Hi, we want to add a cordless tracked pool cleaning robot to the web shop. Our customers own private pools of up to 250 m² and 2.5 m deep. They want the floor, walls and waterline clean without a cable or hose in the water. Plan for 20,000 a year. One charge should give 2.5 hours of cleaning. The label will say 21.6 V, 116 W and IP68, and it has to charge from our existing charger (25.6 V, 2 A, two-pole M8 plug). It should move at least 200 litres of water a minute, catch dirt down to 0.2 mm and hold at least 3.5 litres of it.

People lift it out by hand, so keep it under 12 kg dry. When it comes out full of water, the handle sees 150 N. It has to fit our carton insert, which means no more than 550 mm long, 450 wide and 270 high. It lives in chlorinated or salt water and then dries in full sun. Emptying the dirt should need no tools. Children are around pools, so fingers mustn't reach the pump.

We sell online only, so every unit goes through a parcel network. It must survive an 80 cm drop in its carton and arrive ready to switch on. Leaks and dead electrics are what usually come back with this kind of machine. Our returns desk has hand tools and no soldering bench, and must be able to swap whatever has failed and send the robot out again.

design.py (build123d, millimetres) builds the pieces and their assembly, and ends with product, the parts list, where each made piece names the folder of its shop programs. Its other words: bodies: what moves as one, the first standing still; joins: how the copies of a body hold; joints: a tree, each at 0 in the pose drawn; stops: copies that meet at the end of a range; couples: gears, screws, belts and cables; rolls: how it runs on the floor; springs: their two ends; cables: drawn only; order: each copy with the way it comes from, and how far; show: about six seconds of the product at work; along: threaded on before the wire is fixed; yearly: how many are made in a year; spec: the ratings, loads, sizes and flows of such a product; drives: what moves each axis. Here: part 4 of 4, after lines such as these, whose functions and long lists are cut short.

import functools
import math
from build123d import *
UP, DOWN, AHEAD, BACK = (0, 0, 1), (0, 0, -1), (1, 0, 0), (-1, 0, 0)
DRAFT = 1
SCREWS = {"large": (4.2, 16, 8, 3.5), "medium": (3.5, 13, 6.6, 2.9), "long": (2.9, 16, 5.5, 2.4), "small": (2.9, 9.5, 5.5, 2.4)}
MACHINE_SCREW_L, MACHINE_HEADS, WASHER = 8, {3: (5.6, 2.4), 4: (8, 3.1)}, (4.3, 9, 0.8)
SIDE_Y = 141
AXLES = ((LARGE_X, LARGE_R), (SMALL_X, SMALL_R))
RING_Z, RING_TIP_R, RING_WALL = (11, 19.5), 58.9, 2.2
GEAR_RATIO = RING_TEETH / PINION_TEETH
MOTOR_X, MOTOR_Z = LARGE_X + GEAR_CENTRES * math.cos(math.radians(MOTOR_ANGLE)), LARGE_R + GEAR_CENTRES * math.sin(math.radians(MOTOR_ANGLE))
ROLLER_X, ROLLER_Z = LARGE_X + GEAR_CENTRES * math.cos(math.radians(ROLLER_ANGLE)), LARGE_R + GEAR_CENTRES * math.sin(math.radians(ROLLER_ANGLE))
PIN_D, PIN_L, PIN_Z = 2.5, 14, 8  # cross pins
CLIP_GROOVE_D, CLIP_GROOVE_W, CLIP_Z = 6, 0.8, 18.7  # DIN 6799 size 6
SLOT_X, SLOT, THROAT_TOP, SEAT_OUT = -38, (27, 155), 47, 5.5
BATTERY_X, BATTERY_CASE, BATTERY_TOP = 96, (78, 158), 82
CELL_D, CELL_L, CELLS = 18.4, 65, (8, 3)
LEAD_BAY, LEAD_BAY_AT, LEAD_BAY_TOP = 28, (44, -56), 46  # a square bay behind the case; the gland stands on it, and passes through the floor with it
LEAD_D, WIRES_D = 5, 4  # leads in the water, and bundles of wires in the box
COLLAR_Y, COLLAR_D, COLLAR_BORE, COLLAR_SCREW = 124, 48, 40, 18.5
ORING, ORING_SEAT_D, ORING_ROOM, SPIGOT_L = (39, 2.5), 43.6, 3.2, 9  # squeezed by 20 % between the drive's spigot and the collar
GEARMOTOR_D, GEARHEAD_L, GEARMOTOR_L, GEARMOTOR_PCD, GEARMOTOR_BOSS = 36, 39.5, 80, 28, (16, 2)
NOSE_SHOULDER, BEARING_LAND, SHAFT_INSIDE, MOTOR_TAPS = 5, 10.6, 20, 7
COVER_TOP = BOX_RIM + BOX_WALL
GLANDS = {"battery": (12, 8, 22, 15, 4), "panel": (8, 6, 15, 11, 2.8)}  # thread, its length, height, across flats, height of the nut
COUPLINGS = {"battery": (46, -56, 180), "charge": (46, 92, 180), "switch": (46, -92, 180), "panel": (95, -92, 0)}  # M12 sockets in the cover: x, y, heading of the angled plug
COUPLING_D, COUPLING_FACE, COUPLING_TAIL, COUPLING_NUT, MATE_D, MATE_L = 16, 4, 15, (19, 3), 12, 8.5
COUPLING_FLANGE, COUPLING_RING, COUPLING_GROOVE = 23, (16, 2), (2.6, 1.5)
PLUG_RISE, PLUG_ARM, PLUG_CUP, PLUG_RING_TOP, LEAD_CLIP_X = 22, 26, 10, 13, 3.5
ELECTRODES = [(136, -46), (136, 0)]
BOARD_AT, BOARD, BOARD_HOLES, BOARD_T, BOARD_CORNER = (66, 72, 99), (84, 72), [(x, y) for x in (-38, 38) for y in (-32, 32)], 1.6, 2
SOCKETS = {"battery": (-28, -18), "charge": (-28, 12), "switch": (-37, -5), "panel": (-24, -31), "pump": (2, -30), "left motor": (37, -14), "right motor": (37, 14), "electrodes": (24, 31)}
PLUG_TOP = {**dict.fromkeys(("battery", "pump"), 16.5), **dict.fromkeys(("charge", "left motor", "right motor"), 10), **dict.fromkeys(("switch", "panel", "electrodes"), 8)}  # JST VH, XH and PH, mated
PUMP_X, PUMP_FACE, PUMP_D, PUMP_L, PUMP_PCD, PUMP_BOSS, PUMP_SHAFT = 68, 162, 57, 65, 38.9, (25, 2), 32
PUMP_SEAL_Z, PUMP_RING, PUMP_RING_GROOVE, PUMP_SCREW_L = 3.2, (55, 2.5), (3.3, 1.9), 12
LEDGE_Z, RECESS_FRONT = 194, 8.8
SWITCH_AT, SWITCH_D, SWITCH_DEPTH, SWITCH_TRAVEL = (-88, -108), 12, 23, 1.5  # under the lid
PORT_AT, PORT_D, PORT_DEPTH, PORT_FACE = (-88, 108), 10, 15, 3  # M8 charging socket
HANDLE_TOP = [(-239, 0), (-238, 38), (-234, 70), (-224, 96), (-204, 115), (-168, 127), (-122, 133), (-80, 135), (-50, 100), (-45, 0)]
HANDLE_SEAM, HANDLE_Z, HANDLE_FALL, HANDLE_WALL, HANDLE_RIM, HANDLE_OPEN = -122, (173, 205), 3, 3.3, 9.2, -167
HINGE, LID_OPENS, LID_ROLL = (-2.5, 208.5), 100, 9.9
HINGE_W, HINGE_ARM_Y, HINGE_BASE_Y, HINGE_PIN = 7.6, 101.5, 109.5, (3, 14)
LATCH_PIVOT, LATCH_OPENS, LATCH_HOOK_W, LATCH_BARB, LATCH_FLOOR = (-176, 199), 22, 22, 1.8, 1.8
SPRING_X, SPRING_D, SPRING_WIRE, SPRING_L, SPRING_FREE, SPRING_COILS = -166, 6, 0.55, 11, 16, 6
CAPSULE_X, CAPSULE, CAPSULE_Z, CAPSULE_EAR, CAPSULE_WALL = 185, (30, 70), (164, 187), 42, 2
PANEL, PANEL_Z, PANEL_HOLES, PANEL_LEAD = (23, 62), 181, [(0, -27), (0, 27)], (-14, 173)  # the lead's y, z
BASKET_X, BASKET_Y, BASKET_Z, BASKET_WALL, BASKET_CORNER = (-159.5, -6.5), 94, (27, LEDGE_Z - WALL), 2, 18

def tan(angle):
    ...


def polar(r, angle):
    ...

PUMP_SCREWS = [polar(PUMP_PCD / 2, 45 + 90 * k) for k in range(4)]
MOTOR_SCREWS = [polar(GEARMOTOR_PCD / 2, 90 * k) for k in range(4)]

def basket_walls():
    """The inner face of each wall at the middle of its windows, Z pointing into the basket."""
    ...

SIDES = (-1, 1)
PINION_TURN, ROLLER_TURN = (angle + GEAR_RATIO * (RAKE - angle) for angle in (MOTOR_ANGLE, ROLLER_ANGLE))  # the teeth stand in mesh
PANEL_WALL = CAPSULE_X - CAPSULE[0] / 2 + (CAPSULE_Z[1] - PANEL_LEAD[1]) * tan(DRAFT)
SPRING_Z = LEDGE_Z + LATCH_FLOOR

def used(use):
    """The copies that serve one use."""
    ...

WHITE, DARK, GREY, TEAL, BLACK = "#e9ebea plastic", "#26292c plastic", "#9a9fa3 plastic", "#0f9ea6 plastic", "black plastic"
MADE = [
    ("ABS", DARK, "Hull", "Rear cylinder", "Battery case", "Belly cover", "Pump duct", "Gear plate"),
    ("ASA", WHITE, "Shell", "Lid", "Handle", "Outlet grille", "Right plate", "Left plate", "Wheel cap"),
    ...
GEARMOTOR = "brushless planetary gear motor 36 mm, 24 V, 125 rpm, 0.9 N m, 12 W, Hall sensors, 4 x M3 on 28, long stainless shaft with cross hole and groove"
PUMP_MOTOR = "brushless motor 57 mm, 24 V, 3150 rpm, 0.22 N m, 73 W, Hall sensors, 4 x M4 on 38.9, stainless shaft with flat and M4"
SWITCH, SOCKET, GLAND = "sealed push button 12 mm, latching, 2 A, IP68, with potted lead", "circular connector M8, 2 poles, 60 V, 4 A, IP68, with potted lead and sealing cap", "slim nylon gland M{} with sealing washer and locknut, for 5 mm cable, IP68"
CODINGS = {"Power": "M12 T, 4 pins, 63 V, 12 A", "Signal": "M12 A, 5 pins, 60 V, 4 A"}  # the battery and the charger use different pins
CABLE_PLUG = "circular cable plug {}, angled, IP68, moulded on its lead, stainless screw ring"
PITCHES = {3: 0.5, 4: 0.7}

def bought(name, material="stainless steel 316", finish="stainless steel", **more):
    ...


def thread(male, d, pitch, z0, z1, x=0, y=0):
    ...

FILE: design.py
def gland(lead, pitch, grams):
    d, length, *_ = GLANDS[lead]
    return bought(GLAND.format(d), "PA6", BLACK, grams=grams, threads=[thread(True, d, pitch, 0, -length)])


def gland_nut(lead, pitch):
    d, *_, high = GLANDS[lead]
    return bought(GLAND.format(d), "PA6", BLACK, grams=1, threads=[thread(False, d, pitch, 0, high)])


def copies(piece, *numbers):
    return [f"{piece}-{number}" for number in numbers]


def put(names, way=None, travel=20, **more):
    step = {"put": [names] if isinstance(names, str) else names, **more}
    return {**step, "from": list(way), "travel": travel} if way else step


def group(name, steps, way, travel):
    return [{"group": name, "steps": steps}, put("@" + name, way, travel)]


def joined(how, host, *others):
    return [[other, host, how] for other in others]


def hinge(name, x, y, z, axis=(0, 1, 0), on="frame", **more):
    return {"name": name, "type": "hinge", "on": on, "moves": name, "at": [x, y, z], "axis": list(axis), **more}


BODIES, JOINS, JOINTS, COUPLES, DRIVES = {"frame": ["Hull-1"]}, [], [], [], []
DRIVE_STEPS, ROLLER_STEPS, SIDE_STEPS = [], [], []
for n, (side, hand) in enumerate(zip(SIDES, ("right", "left")), 1):
    out, inward, across_pin = (0, side, 0), (0, -side, 0), lambda turn: (polar(1, turn)[0], 0, polar(1, turn)[1])
    frame, plate, flange, shaft = f"{hand.title()} frame-1", f"{hand.title()} plate-1", f"Drive flange-{n}", f"Gearmotor shaft-{n}"
    rings, seals, roller_pins = [f"Bearing inner ring-{n}", f"Bearing outer ring-{n}"], used(f"drive seal {n}"), used(f"roller pin {n}")
    adapters = copies("Roller adapter", n, n + 2)
    BODIES[f"{hand} wheel"] = [f"Large wheel-{n}", f"Wheel cap-{n}"]
    BODIES[f"{hand} idler"] = [f"Small wheel-{n}"]
    BODIES[f"{hand} pinion"] = [shaft, f"Pinion-{n}", f"E-clip-{n}", rings[0], *used(f"motor pin {n}")]
    BODIES[f"{hand} roller"] = [f"Roller shaft-{n}", f"Roller tube-{n}", f"Brush sleeve-{n}", f"Pinion-{n + 2}", f"E-clip-{n + 2}", *adapters, *roller_pins]
    JOINS += (joined("press", flange, rings[1], *seals) + joined("press", shaft, rings[0], *used(f"motor pin {n}")) + joined("press", f"Roller shaft-{n}", *roller_pins)
              + joined("press", f"Roller tube-{n}", f"Brush sleeve-{n}") + joined("glue", f"Roller tube-{n}", *adapters) + joined("press", f"Roller carrier-{n}", f"Plain bush-{n}")
              + joined("snap", flange, f"Gear plate-{n}") + joined("snap", shaft, f"E-clip-{n}") + joined("snap", f"Roller shaft-{n}", f"E-clip-{n + 2}") + joined("press", frame, f"Frame float-{n}") + joined("snap", f"Large wheel-{n}", f"Wheel cap-{n}"))
    y = side * (SIDE_Y + sum(RING_Z) / 2)
    JOINTS += [hinge(f"{hand} {name}", x, y, z) for name, (x, z) in (("wheel", AXLES[0]), ("idler", AXLES[1]), ("pinion", (MOTOR_X, MOTOR_Z)), ("roller", (ROLLER_X, ROLLER_Z)))]
    COUPLES += [{"follows": f"{hand} pinion", "drive": f"{hand} wheel", "ratio": GEAR_RATIO, "between": [f"Pinion-{n}", f"Large wheel-{n}"]},
                {"follows": f"{hand} roller", "drive": f"{hand} wheel", "ratio": GEAR_RATIO, "between": [f"Pinion-{n + 2}", f"Large wheel-{n}"]},
                {"follows": f"{hand} idler", "drive": f"{hand} wheel", "between": [f"Small wheel-{n}", f"Large wheel-{n}"], "belt": f"Track-{n}"}]
    DRIVES.append({"joint": f"{hand} wheel", "by": [f"Gearmotor-{n}", shaft], "rated": 3, "peak": 4, "speed": 132})
    DRIVE_STEPS += group(f"{hand} drive", [put(flange), put(rings, out), put([f"Gearmotor-{n}", shaft], inward, 50), put(used(f"gearmotor {n}"), out),  # a tube in the open nose backs the inner ring
                                           put(seals[0], out, 40), put(seals[1], out, 40),  # greased, over a fitting sleeve that covers the shaft's groove and cross hole
                                           put(f"O-ring-{n}", inward, 90), put(used(f"motor pin {n}"), across_pin(PINION_TURN))], out, 100) + [put(used(f"collar {n}"), out)]
    ROLLER_STEPS += group(f"{hand} roller", [put(f"Roller shaft-{n}"), put(roller_pins[0], across_pin(ROLLER_TURN)), put(adapters[0], out, 170), put(f"Roller tube-{n}", out, 160), put(adapters[1], out, 60),
                                             put(roller_pins[1], across_pin(ROLLER_TURN)), put(f"Brush sleeve-{n}", out, 170)], out, 170)
    SIDE_STEPS += group(f"{hand} side", [put(frame), put(f"Frame float-{n}", inward, 50), put(f"Roller carrier-{n}", inward), put(used(f"carrier {n}"), out), put(f"Plain bush-{n}", out)], out, 50)
    SIDE_STEPS += [put(used(f"frame {n}"), out, 60), put(roller_pins[2], path=[[12 * k for k in across_pin(ROLLER_TURN)], [0, 50 * side, 0]]), put(copies("Pinion", n, n + 2), out, 50), put(copies("E-clip", n, n + 2), path=[[-11, 0, 0], [0, 40 * side, 0]]),
                   put(copies("Wheel bush", n, n + 2), out, 50), put([f"Large wheel-{n}", f"Small wheel-{n}"], out, 50), put(copies("Wheel disc", n, n + 2), out), put(used(f"axle {n}"), out),
                   put(f"Track-{n}", in_place="wound"),  # the endless track is stretched over the wheels
                   put(plate, out, 30), put(used(f"plate {n}"), out), put(f"Wheel cap-{n}", out, 30)]

MESHES, STRIP_COPIES = copies("Wide mesh", 1, 2) + copies("Narrow mesh", 1, 2), copies("Long strip", 1, 2) + copies("Short strip", 1, 2)
BODIES |= {
    "impeller": ["Pump shaft-1", "Impeller-1", "Impeller washer-1", *used("impeller")],
    "lid": ["Lid-1", *copies("Hinge arm", 1, 2), *used("arm"), *used("latch pin")],
    "latch": ["Latch-1"],
    "basket": ["Basket-1", "Basket cover-1", "Inlet flap-1", *MESHES],
    "button": ["Switch button-1"],
}
JOINS += (joined("snap", "Hull-1", *STRIP_COPIES, *copies("Drain flap", 1, 2)) + joined("press", "Hull-1", "Nose float-1", *copies("Side float", 1, 2)) + joined("press", "Pump flange-1", *used("pump seal")) + joined("glue", "Motor box-1", "Desiccant-1")
          + joined("weld", "Battery case-1", "Belly cover-1") + joined("glue", "Battery case-1", "Battery pad-2") + joined("glue", "Belly cover-1", "Battery pad-1")
          + joined("glue", "Battery pack-1", *copies("Battery pad", 1, 2))
          + joined("glue", "Shell-1", "Front band-1", "Top float-1") + joined("weld", "Light capsule-1", "Capsule lens-1")
          + joined("weld", "Basket-1", *MESHES)  # a hot die melts the basket's bars into the mesh
          + joined("snap", "Basket-1", "Inlet flap-1", "Basket cover-1")  # the flaps bend open with the flow, and are drawn shut
          + joined("press", "Lid-1", *used("latch pin")) + [[pin, base, "press"] for pin, base in zip(used("hinge pin"), copies("Hinge base", 1, 2))])
JOINTS += [
    hinge("impeller", PUMP_X, 0, PUMP_FACE, UP),
    hinge("latch", LATCH_PIVOT[0], 0, LATCH_PIVOT[1], on="lid", range=[0, LATCH_OPENS]),
    hinge("lid", HINGE[0], 0, HINGE[1], range=[0, LID_OPENS], after={"latch": LATCH_OPENS}),
    {"name": "basket", "type": "slide", "on": "frame", "moves": "basket", "at": [SLOT_X, 0, BASKET_Z[0]], "axis": list(UP), "range": [0, 200], "comes_out": True, "holds_by": "hand", "after": {"latch": LATCH_OPENS, "lid": LID_OPENS}},
    {"name": "button", "type": "slide", "on": "frame", "moves": "button", "at": [*SWITCH_AT, LEDGE_Z], "axis": list(DOWN), "range": [0, SWITCH_TRAVEL]},
]
DRIVES.append({"joint": "impeller", "by": ["Pump motor-1", "Pump shaft-1"], "rated": 0.22, "peak": 0.4, "speed": 16800})  # 2800 rpm at 21.6 V, for 230 l/min

COVER_STEPS = [put("Box cover-1"), put("Pump O-ring-1", UP), *group("pump flange", [put("Pump flange-1"), *[put(seal, DOWN) for seal in used("pump seal")[::-1]]], UP, 30),
               put(["Pump motor-1", "Pump shaft-1"], DOWN, 60), put(used("pump"), UP),  # with thermal paste on the motor's face
               put(copies("Socket O-ring", 1, 2, 3, 4), UP), put(copies("Power socket", 1, 2) + copies("Signal socket", 1, 2), UP, 30), put(copies("Coupling nut", 1, 2, 3, 4), DOWN),
               put(used("electrode"), UP), put(copies("Electrode nut", 1, 2), DOWN), put("Impeller-1", UP), put("Impeller washer-1", UP), put(used("impeller"), UP), put("Pump duct-1", UP, 40), put(used("duct"), UP, 50)]
BOX_STEPS = [put("Motor box-1"), put("Main board-1", UP, 60), put(used("board"), UP, 60), put("Desiccant-1", UP, 60), *DRIVE_STEPS, put("Box gasket-1", UP), *group("box cover", COVER_STEPS, UP, 60), put(used("cover"), UP)]
BATTERY_STEPS = [put("Battery case-1"), put("Cable gland-1", UP, 50), put("Gland nut-1", DOWN, 30), put("Battery pad-2", DOWN, 70), put("Battery pack-1", DOWN, 70), *group("belly", [put("Belly cover-1"), put("Battery pad-1", UP)], DOWN, 20)]
BASKET_STEPS = [put("Basket-1"), put("Inlet flap-1", UP, 150), *[put(name, path=[[3 * k for k in place.z_axis.direction], [0, 0, 170]]) for name, (_, place) in zip(MESHES, basket_walls())], put("Basket cover-1", BACK, 160)]
LID_STEPS = [put("Lid-1"), put(copies("Hinge arm", 1, 2), DOWN), put(used("arm"), DOWN)]
SHELL_STEPS = [put("Shell-1"), put("Front band-1", UP, 40), put("Outlet grille-1", UP), put(used("grille"), UP, 40), put("Top float-1", DOWN, 60),
               *group("capsule", [put("Light capsule-1"), put("Panel gland-1", BACK), put("Panel gland nut-1", path=[[6, 0, 0], [0, 0, 30]]), put("Panel board-1", UP), put(used("panel"), UP), put("Capsule lens-1", UP)], DOWN, 50), put(used("capsule"), DOWN, 60),
               put(["Switch-1", "Switch button-1"], UP, 50), put("Switch nut-1", DOWN, 50), put("Charge socket-1", UP, 40), put("Socket nut-1", DOWN, 50), put("Socket cap-1", UP, 30),
               *group("handle", [put("Handle-1"), put("Handle insert-1", DOWN, 40), put(used("insert"), DOWN)], UP, 50), put(used("handle"), DOWN, 50),
               put(copies("Hinge base", 1, 2), UP, 30), put(used("base"), UP, 30), *group("lid", LID_STEPS, UP, 40),
               *[put(pin, path=[[0, -18 * s, 0], [0, 0, -9], [-30, 0, 0], [0, 0, -60]]) for pin, s in zip(used("hinge pin"), SIDES)],
               put("Latch spring-1", UP, 30), put("Latch-1", UP, 40, turn={"at": [LATCH_PIVOT[0], 0, LATCH_PIVOT[1]], "axis": [0, 1, 0], "angle": LATCH_OPENS - 4}),
               *[put(pin, path=[[0, 16 * s, 0], [30, 0, 0], [0, 0, -70]]) for pin, s in zip(used("latch pin"), SIDES)]]


def cable(d, finish, *points):
    return {"d": d, "finish": finish, "through": [["frame", list(point), list(way)] for point, way in points]}


def socket(name):
    x, y = SOCKETS[name]
    return (BOARD_AT[0] + x, BOARD_AT[1] + y, BOARD_AT[2] + BOARD_T + PLUG_TOP[name]), DOWN


def into_plug(lead):
    x, y, heading = COUPLINGS[lead]
    a, b = (round(value) for value in polar(1, heading))
    return (x + a * PLUG_ARM, y + b * PLUG_ARM, COVER_TOP + PLUG_RISE), (-a, -b, 0)


def under_cover(lead):
    return (*COUPLINGS[lead][:2], COVER_TOP - COUPLING_TAIL), DOWN


def from_ledge(x, y, depth):
    """Down from the shell's ledge in a slack loop, and forward behind the hull's posts, which keep it from the basket."""
    side, out = math.copysign(1, y), SIDE_Y - 10.5
    return [((x, y, LEDGE_Z - depth), DOWN), ((x - 6, side * (out - 2), 122), DOWN), ((x + 12, side * out, 104), AHEAD), ((x + 30, side * out, 122), UP), ((x + 52, side * out, 153), AHEAD), ((-6, side * 110, 165), (1, -side, 0.5))]


BEND_R, LEFTWARD, RIGHTWARD = 3 * LEAD_D + 0.5, (0, 1, 0), (0, -1, 0)
MOTOR_END, GLAND_TOP, GLAND_FOOT = COLLAR_Y - GEARMOTOR_L, LEAD_BAY_TOP + GLANDS["battery"][2], LEAD_BAY_TOP - GLANDS["battery"][1]
# Rails: battery 21.6 V (25.2 V full), 5.4 A at most, through the pack's protection board, the 10 A fuse F1 and the power transistor Q1, which the
# push button turns on and off; 3.3 V, 0.5 A from U1 for the processor, the inertial sensor, the Hall sensors and the panel board.
# Four leads end in screwed plugs on the box's cover, so that the box is shut and leak-tested by itself. Battery lead, 2 x 1 mm2: J1.
# Charging lead from the 25.6 V, 2 A charger, 2 x 0.5 mm2: J2, D1, which keeps the wet socket dead, and the transistor Q2, which cuts the charge off at 25.2 V; the charger feeds its monitor. Button lead: J3. Panel lead, five cores: J4, to the lights and the radio.
# Pump motor, 3.5 A: driver U4 (8 A peak), J5. Left and right gearmotor, 0.8 A each: U5, J6 and U6, J7. Each motor lead has three phases
# and five cores for its Hall sensors. Water electrodes: J8. There is no brake; the push button is the stop, and cuts all three drivers.
# The shell's three leads let it be held 150 over the hull. All that hangs from the box's cover has the slack to be plugged in with the cover 80 up.
# The battery's and the panel's lead are connected with their glands slack, and are then drawn back through them.
# The plugs on the boards, and the ring lugs under the electrodes' nuts, aren't drawn
CABLES = [
    *[cable(2, finish, ((LEAD_BAY_AT[0], LEAD_BAY_AT[1] + s * 1.1, GLAND_FOOT), DOWN), ((LEAD_BAY_AT[0] + 8, LEAD_BAY_AT[1] + s * 3, GLAND_FOOT - 8), AHEAD), ((BATTERY_X - CELL_L / 2 - 1.5, LEAD_BAY_AT[1] + s * 5, GLAND_FOOT - 4), (1, 0, 0.6)))
      for s, finish in zip(SIDES, ("#c0281e rubber", "black rubber"))],
    cable(LEAD_D, "black rubber", ((*LEAD_BAY_AT, GLAND_FOOT), UP), ((*LEAD_BAY_AT, GLAND_TOP), UP),
          *[((x, LEAD_BAY_AT[1], z), way) for x, z, way in ((LEAD_BAY_AT[0] - BEND_R, GLAND_TOP + BEND_R, BACK), (LEAD_CLIP_X + BEND_R, GLAND_TOP + BEND_R, BACK), (LEAD_CLIP_X, GLAND_TOP + 2 * BEND_R, UP), (LEAD_CLIP_X, COVER_TOP + PLUG_RISE - BEND_R - 1, UP))], into_plug("battery")),
    cable(LEAD_D, "black rubber", *from_ledge(*PORT_AT, PORT_DEPTH), into_plug("charge")),
    cable(LEAD_D, "black rubber", *from_ledge(*SWITCH_AT, SWITCH_DEPTH), into_plug("switch")),
    cable(LEAD_D, "black rubber", *[((PANEL_WALL - out, PANEL_LEAD[0], PANEL_LEAD[1] - out * tan(DRAFT)), (-1, 0, -tan(DRAFT))) for out in (-GLANDS["panel"][1], GLANDS["panel"][2])], ((130, 11, 169), LEFTWARD), ((147, 28, 164), AHEAD), ((164, 11, 161), RIGHTWARD), ((163, -50, 162), RIGHTWARD), into_plug("panel")),
    cable(1.5, "grey rubber", ((PANEL_WALL + GLANDS["panel"][1], *PANEL_LEAD), AHEAD), ((CAPSULE_X, PANEL_LEAD[0], PANEL_Z - 2.5), (1, 0, 0.5))),
    cable(WIRES_D, "#c0281e rubber", under_cover("battery"), ((43, -53, 112), (0, 0.4, -1.1)), ((30, -33, 93), (-0.1, 1, 0)), ((31, -9, 120), (0.2, 0.8, 1.5)), ((31, 36, 143), (0.2, 1, 0)), socket("battery")),
    cable(WIRES_D, "#c0281e rubber", under_cover("charge"), ((65, 100, 115), AHEAD), ((90, 79, 116), RIGHTWARD), ((67, 61, 125), BACK), ((49, 70, 127), (-1, 1, 0)), socket("charge")),
    cable(WIRES_D, "grey rubber", under_cover("switch"), ((30, -78, 109), (-0.6, 1, -0.5)), ((25.5, -32, 108), (0, 1, 0.2)), ((26, 50, 129), LEFTWARD), socket("switch")),
    cable(WIRES_D, "grey rubber", under_cover("panel"), ((74, -88, 116), (-1, 0.3, 0)), ((34, -43, 121), LEFTWARD), ((34, 0, 108), (-0.1, 1, 0)), ((37, 27, 122), (0.4, 1, 0.1)), socket("panel")),
    cable(LEAD_D, "grey rubber", ((PUMP_X, -PUMP_D / 2, 108), RIGHTWARD), ((89, -63, 106), AHEAD), ((109, -43, 103), LEFTWARD), ((106, -4, 112), (0.3, 1, 0.4)), ((86, 36, 136), (-1, 0.6, 0)), socket("pump")),
    cable(WIRES_D, "grey rubber", ((MOTOR_X, MOTOR_END, MOTOR_Z), RIGHTWARD), ((117, 28, MOTOR_Z + 5), (-1, 0, 0.3)), ((103, 44, MOTOR_Z + 10), LEFTWARD), socket("left motor")),
    cable(WIRES_D, "grey rubber", ((MOTOR_X, -MOTOR_END, MOTOR_Z), LEFTWARD), ((109, 24, MOTOR_Z + 18), LEFTWARD), ((106, 68, MOTOR_Z + 16), LEFTWARD), socket("right motor")),
    cable(1.5, "#c0281e rubber", ((*ELECTRODES[0], COVER_TOP - MACHINE_SCREW_L), DOWN), ((142, -42, 135), (1, 1, 0)), ((148, 20, 137), LEFTWARD), ((99, 91, 141), (-0.6, 1, 0)), socket("electrodes")),
    cable(1.5, "#c0281e rubber", ((*ELECTRODES[1], COVER_TOP - MACHINE_SCREW_L), DOWN), ((131, -8, 133), (-1, -1, 0)), ((106, 0, 137), LEFTWARD), ((98, 82, 141), (-0.3, 1, 0)), socket("electrodes")),
]

product = {
    "name": "Cordless tracked pool cleaning robot",
    "yearly": 20000,
    "pieces": {
        **{name: {"folder": name.lower().replace(" ", "_"), "material": material, "finish": finish} for material, finish, *names in MADE for name in names},
        "Gearmotor": bought(GEARMOTOR, "steel", "steel", grams=380, threads=[thread(False, 3, PITCHES[3], 0, -MOTOR_TAPS, x, y) for x, y in MOTOR_SCREWS]),
        "Gearmotor shaft": bought(GEARMOTOR, grams=23),
        "Pump motor": bought(PUMP_MOTOR, "steel", "blackened steel", grams=720, threads=[thread(False, 4, PITCHES[4], 0, -MOTOR_TAPS, x, y) for x, y in PUMP_SCREWS]),
        "Pump shaft": bought(PUMP_MOTOR, grams=20, threads=[thread(False, 4, PITCHES[4], PUMP_SHAFT, PUMP_SHAFT - MOTOR_TAPS)]),
        "Battery pack": bought("lithium-ion battery pack 6S4P of 18650 cells of 3.5 Ah, 21.6 V, 14 Ah, with protection board, fuse and thermistor", "lithium-ion cells", "#2f6fb5 plastic", grams=1250),
        **{f"{kind} socket": bought(f"circular connector {coding}, panel, front mount M16, IP68, stainless, with potted wires", grams=14, threads=[thread(True, COUPLING_D, 1.5, 0, -COUPLING_TAIL), thread(False, MATE_D, 1, COUPLING_FACE, COUPLING_FACE - MATE_L)]) for kind, coding in CODINGS.items()},
        **{f"{kind} plug": bought(CABLE_PLUG.format(coding), "TPU", BLACK, grams=6) for kind, coding in CODINGS.items()},
        **{f"{kind} plug ring": bought(CABLE_PLUG.format(coding), grams=9, threads=[thread(True, MATE_D, 1, COUPLING_FACE, COUPLING_FACE - MATE_L)]) for kind, coding in CODINGS.items()},
        "Coupling nut": bought("locknut M16 x 1.5, 19 across flats, A4", grams=3, threads=[thread(False, COUPLING_D, 1.5, 0, COUPLING_NUT[1])]),
        "Switch": bought(SWITCH, grams=5, threads=[thread(True, SWITCH_D, 0.75, 0, -12)]),
        "Switch button": bought(SWITCH, grams=1),
        "Switch nut": bought(SWITCH, grams=1, threads=[thread(False, SWITCH_D, 0.75, 0, 3)]),
        "Charge socket": bought(SOCKET, grams=6, threads=[thread(True, PORT_D, 0.75, 0, -12), thread(False, 8, 1, PORT_FACE, -4)]),
        "Socket nut": bought(SOCKET, grams=1, threads=[thread(False, PORT_D, 0.75, 0, 2.5)]),
        "Socket cap": bought(SOCKET, "PA6", BLACK, grams=1, threads=[thread(True, 8, 1, 0, -5)]),
        "Cable gland": gland("battery", 1.5, 5),
        "Gland nut": gland_nut("battery", 1.5),
        "Panel gland": gland("panel", 1.25, 2),
        "Panel gland nut": gland_nut("panel", 1.25),
        "Desiccant": bought("silica gel sachet 5 g, self-adhesive", "silica gel", "white", grams=5),
        "Shaft seal": bought("rotary shaft seal 8 x 16 x 5, FKM, stainless spring", "rubber FKM", "black rubber", grams=1.5),
        **{name: bought(f"ORING {inside}x{cord}", "rubber EPDM", "black rubber") for name, (inside, cord) in (("O-ring", ORING), ("Pump O-ring", PUMP_RING), ("Socket O-ring", COUPLING_RING))},
        "Bearing inner ring": {"bought": "BEARING 688"},
        "Bearing outer ring": {"bought": "BEARING 688"},
        "Plain bush": bought("flanged plain bush 8 x 10 x 7.5, flange 15, acetal", "acetal (POM)", DARK, grams=0.6),
        "Cross pin": bought(f"coiled spring pin ISO 8750, {PIN_D} x {PIN_L}, A4", grams=0.4),
        "Hinge pin": bought(f"pin {HINGE_PIN[0]} x {HINGE_PIN[1]}, A4, knurled to 3.15 over 4 mm of its outer end", grams=0.8),  # drawn without its knurl
        "E-clip": bought(f"DIN6799 {CLIP_GROOVE_D}"),  # stainless 316, like every fastener
        "Electrode nut": bought("ISO4032 M3"),
        "Impeller washer": bought("ISO7089 M4"),
        **{f"{size.title()} screw": bought(f"TAPPING {d}x{length} A4") for size, (d, length, *_) in SCREWS.items()},
        **{name: bought(f"pan head sealing screw M{d}x{length}, O-ring under the head, locking patch, A4", threads=[thread(True, d, PITCHES[d], 0, -length)])
           for name, d, length in (("Sealing screw M3", 3, MACHINE_SCREW_L), ("Sealing screw M4", 4, MACHINE_SCREW_L), ("Pump screw", 4, PUMP_SCREW_L))},
    },
    "bodies": BODIES,
    "joins": JOINS,
    "joints": JOINTS,
    "couples": COUPLES,
    "drives": DRIVES,
    "rolls": {"along": list(AHEAD), "wheels": [["right wheel", "Large wheel-1"], ["left wheel", "Large wheel-2"]], "driven_by": "right wheel"},  # the wheels run on their tracks, and each side drives by itself
    "stops": [{"joint": "lid", "at": 0, "between": ["Lid-1", "Shell-1"]}, {"joint": "lid", "at": LID_OPENS, "between": ["Lid-1", "Shell-1"]},
              {"joint": "latch", "at": 0, "between": ["Latch-1", "Shell-1"]}, {"joint": "latch", "at": LATCH_OPENS, "between": ["Latch-1", "Lid-1"]}, {"joint": "basket", "at": 0, "between": ["Basket-1", "Hull-1"]}],
    "springs": [{"copy": "Latch spring-1", "from": ["lid", [SPRING_X, 0, SPRING_Z]], "to": ["latch", [SPRING_X, 0, SPRING_Z + SPRING_L]]}],
    "cables": CABLES,
    "order": [put("Hull-1"), put(STRIP_COPIES + copies("Drain flap", 1, 2), DOWN),
              *group("rear", [put("Rear cylinder-1"), put("Ballast-1", AHEAD, 70), put(used("ballast"), AHEAD, 70)], BACK, 70), put(used("rear"), path=[[20, 0, 0], [0, 0, 170]]),
              *group("battery", BATTERY_STEPS, DOWN, 80), put(used("belly"), DOWN), put("Roller support-1", DOWN, 100), put(used("support"), DOWN, 100),
              put(copies("Side float", 1, 2) + ["Nose float-1"], UP, 150), *group("motor box", BOX_STEPS, UP, 100), put(used("box"), UP, 60), put(copies("Gear plate", 1, 2), UP, 70),
              *group("basket", BASKET_STEPS, UP, 170), *[put([f"{kind} plug-{n}", f"{kind} plug ring-{n}"], UP) for kind in CODINGS for n in (1, 2)],  # with the shell held over the hull, on its slack leads
              *group("top", SHELL_STEPS, UP, 90), put(used("shell"), DOWN, 180), *ROLLER_STEPS, *SIDE_STEPS],
    "show": [{"move": {"right wheel": 240, "left wheel": 240, "impeller": 2880}, "seconds": 2.5, "steady": True}, {"move": {"latch": LATCH_OPENS}, "seconds": 0.4},
             {"move": {"lid": LID_OPENS}, "seconds": 1}, {"move": {"basket": 180}, "seconds": 1}, {"move": {"basket": 0}, "seconds": 0.8}, {"move": {"lid": 0}, "seconds": 0.8}, {"move": {"latch": 0}, "seconds": 0.3}],
    "spec": {"size": [490, 404, None],
             "grams": 10000,
             "loads": [{"on": "Handle-1", "newtons": 150, "way": list(BACK), "at": [HANDLE_TOP[0][0], 0, sum(HANDLE_Z) / 2]}],  # hanging from its handle, full of water
             "volts": 21.6, "watts": 116, "ip": 68, "run_hours": 2.5},
}
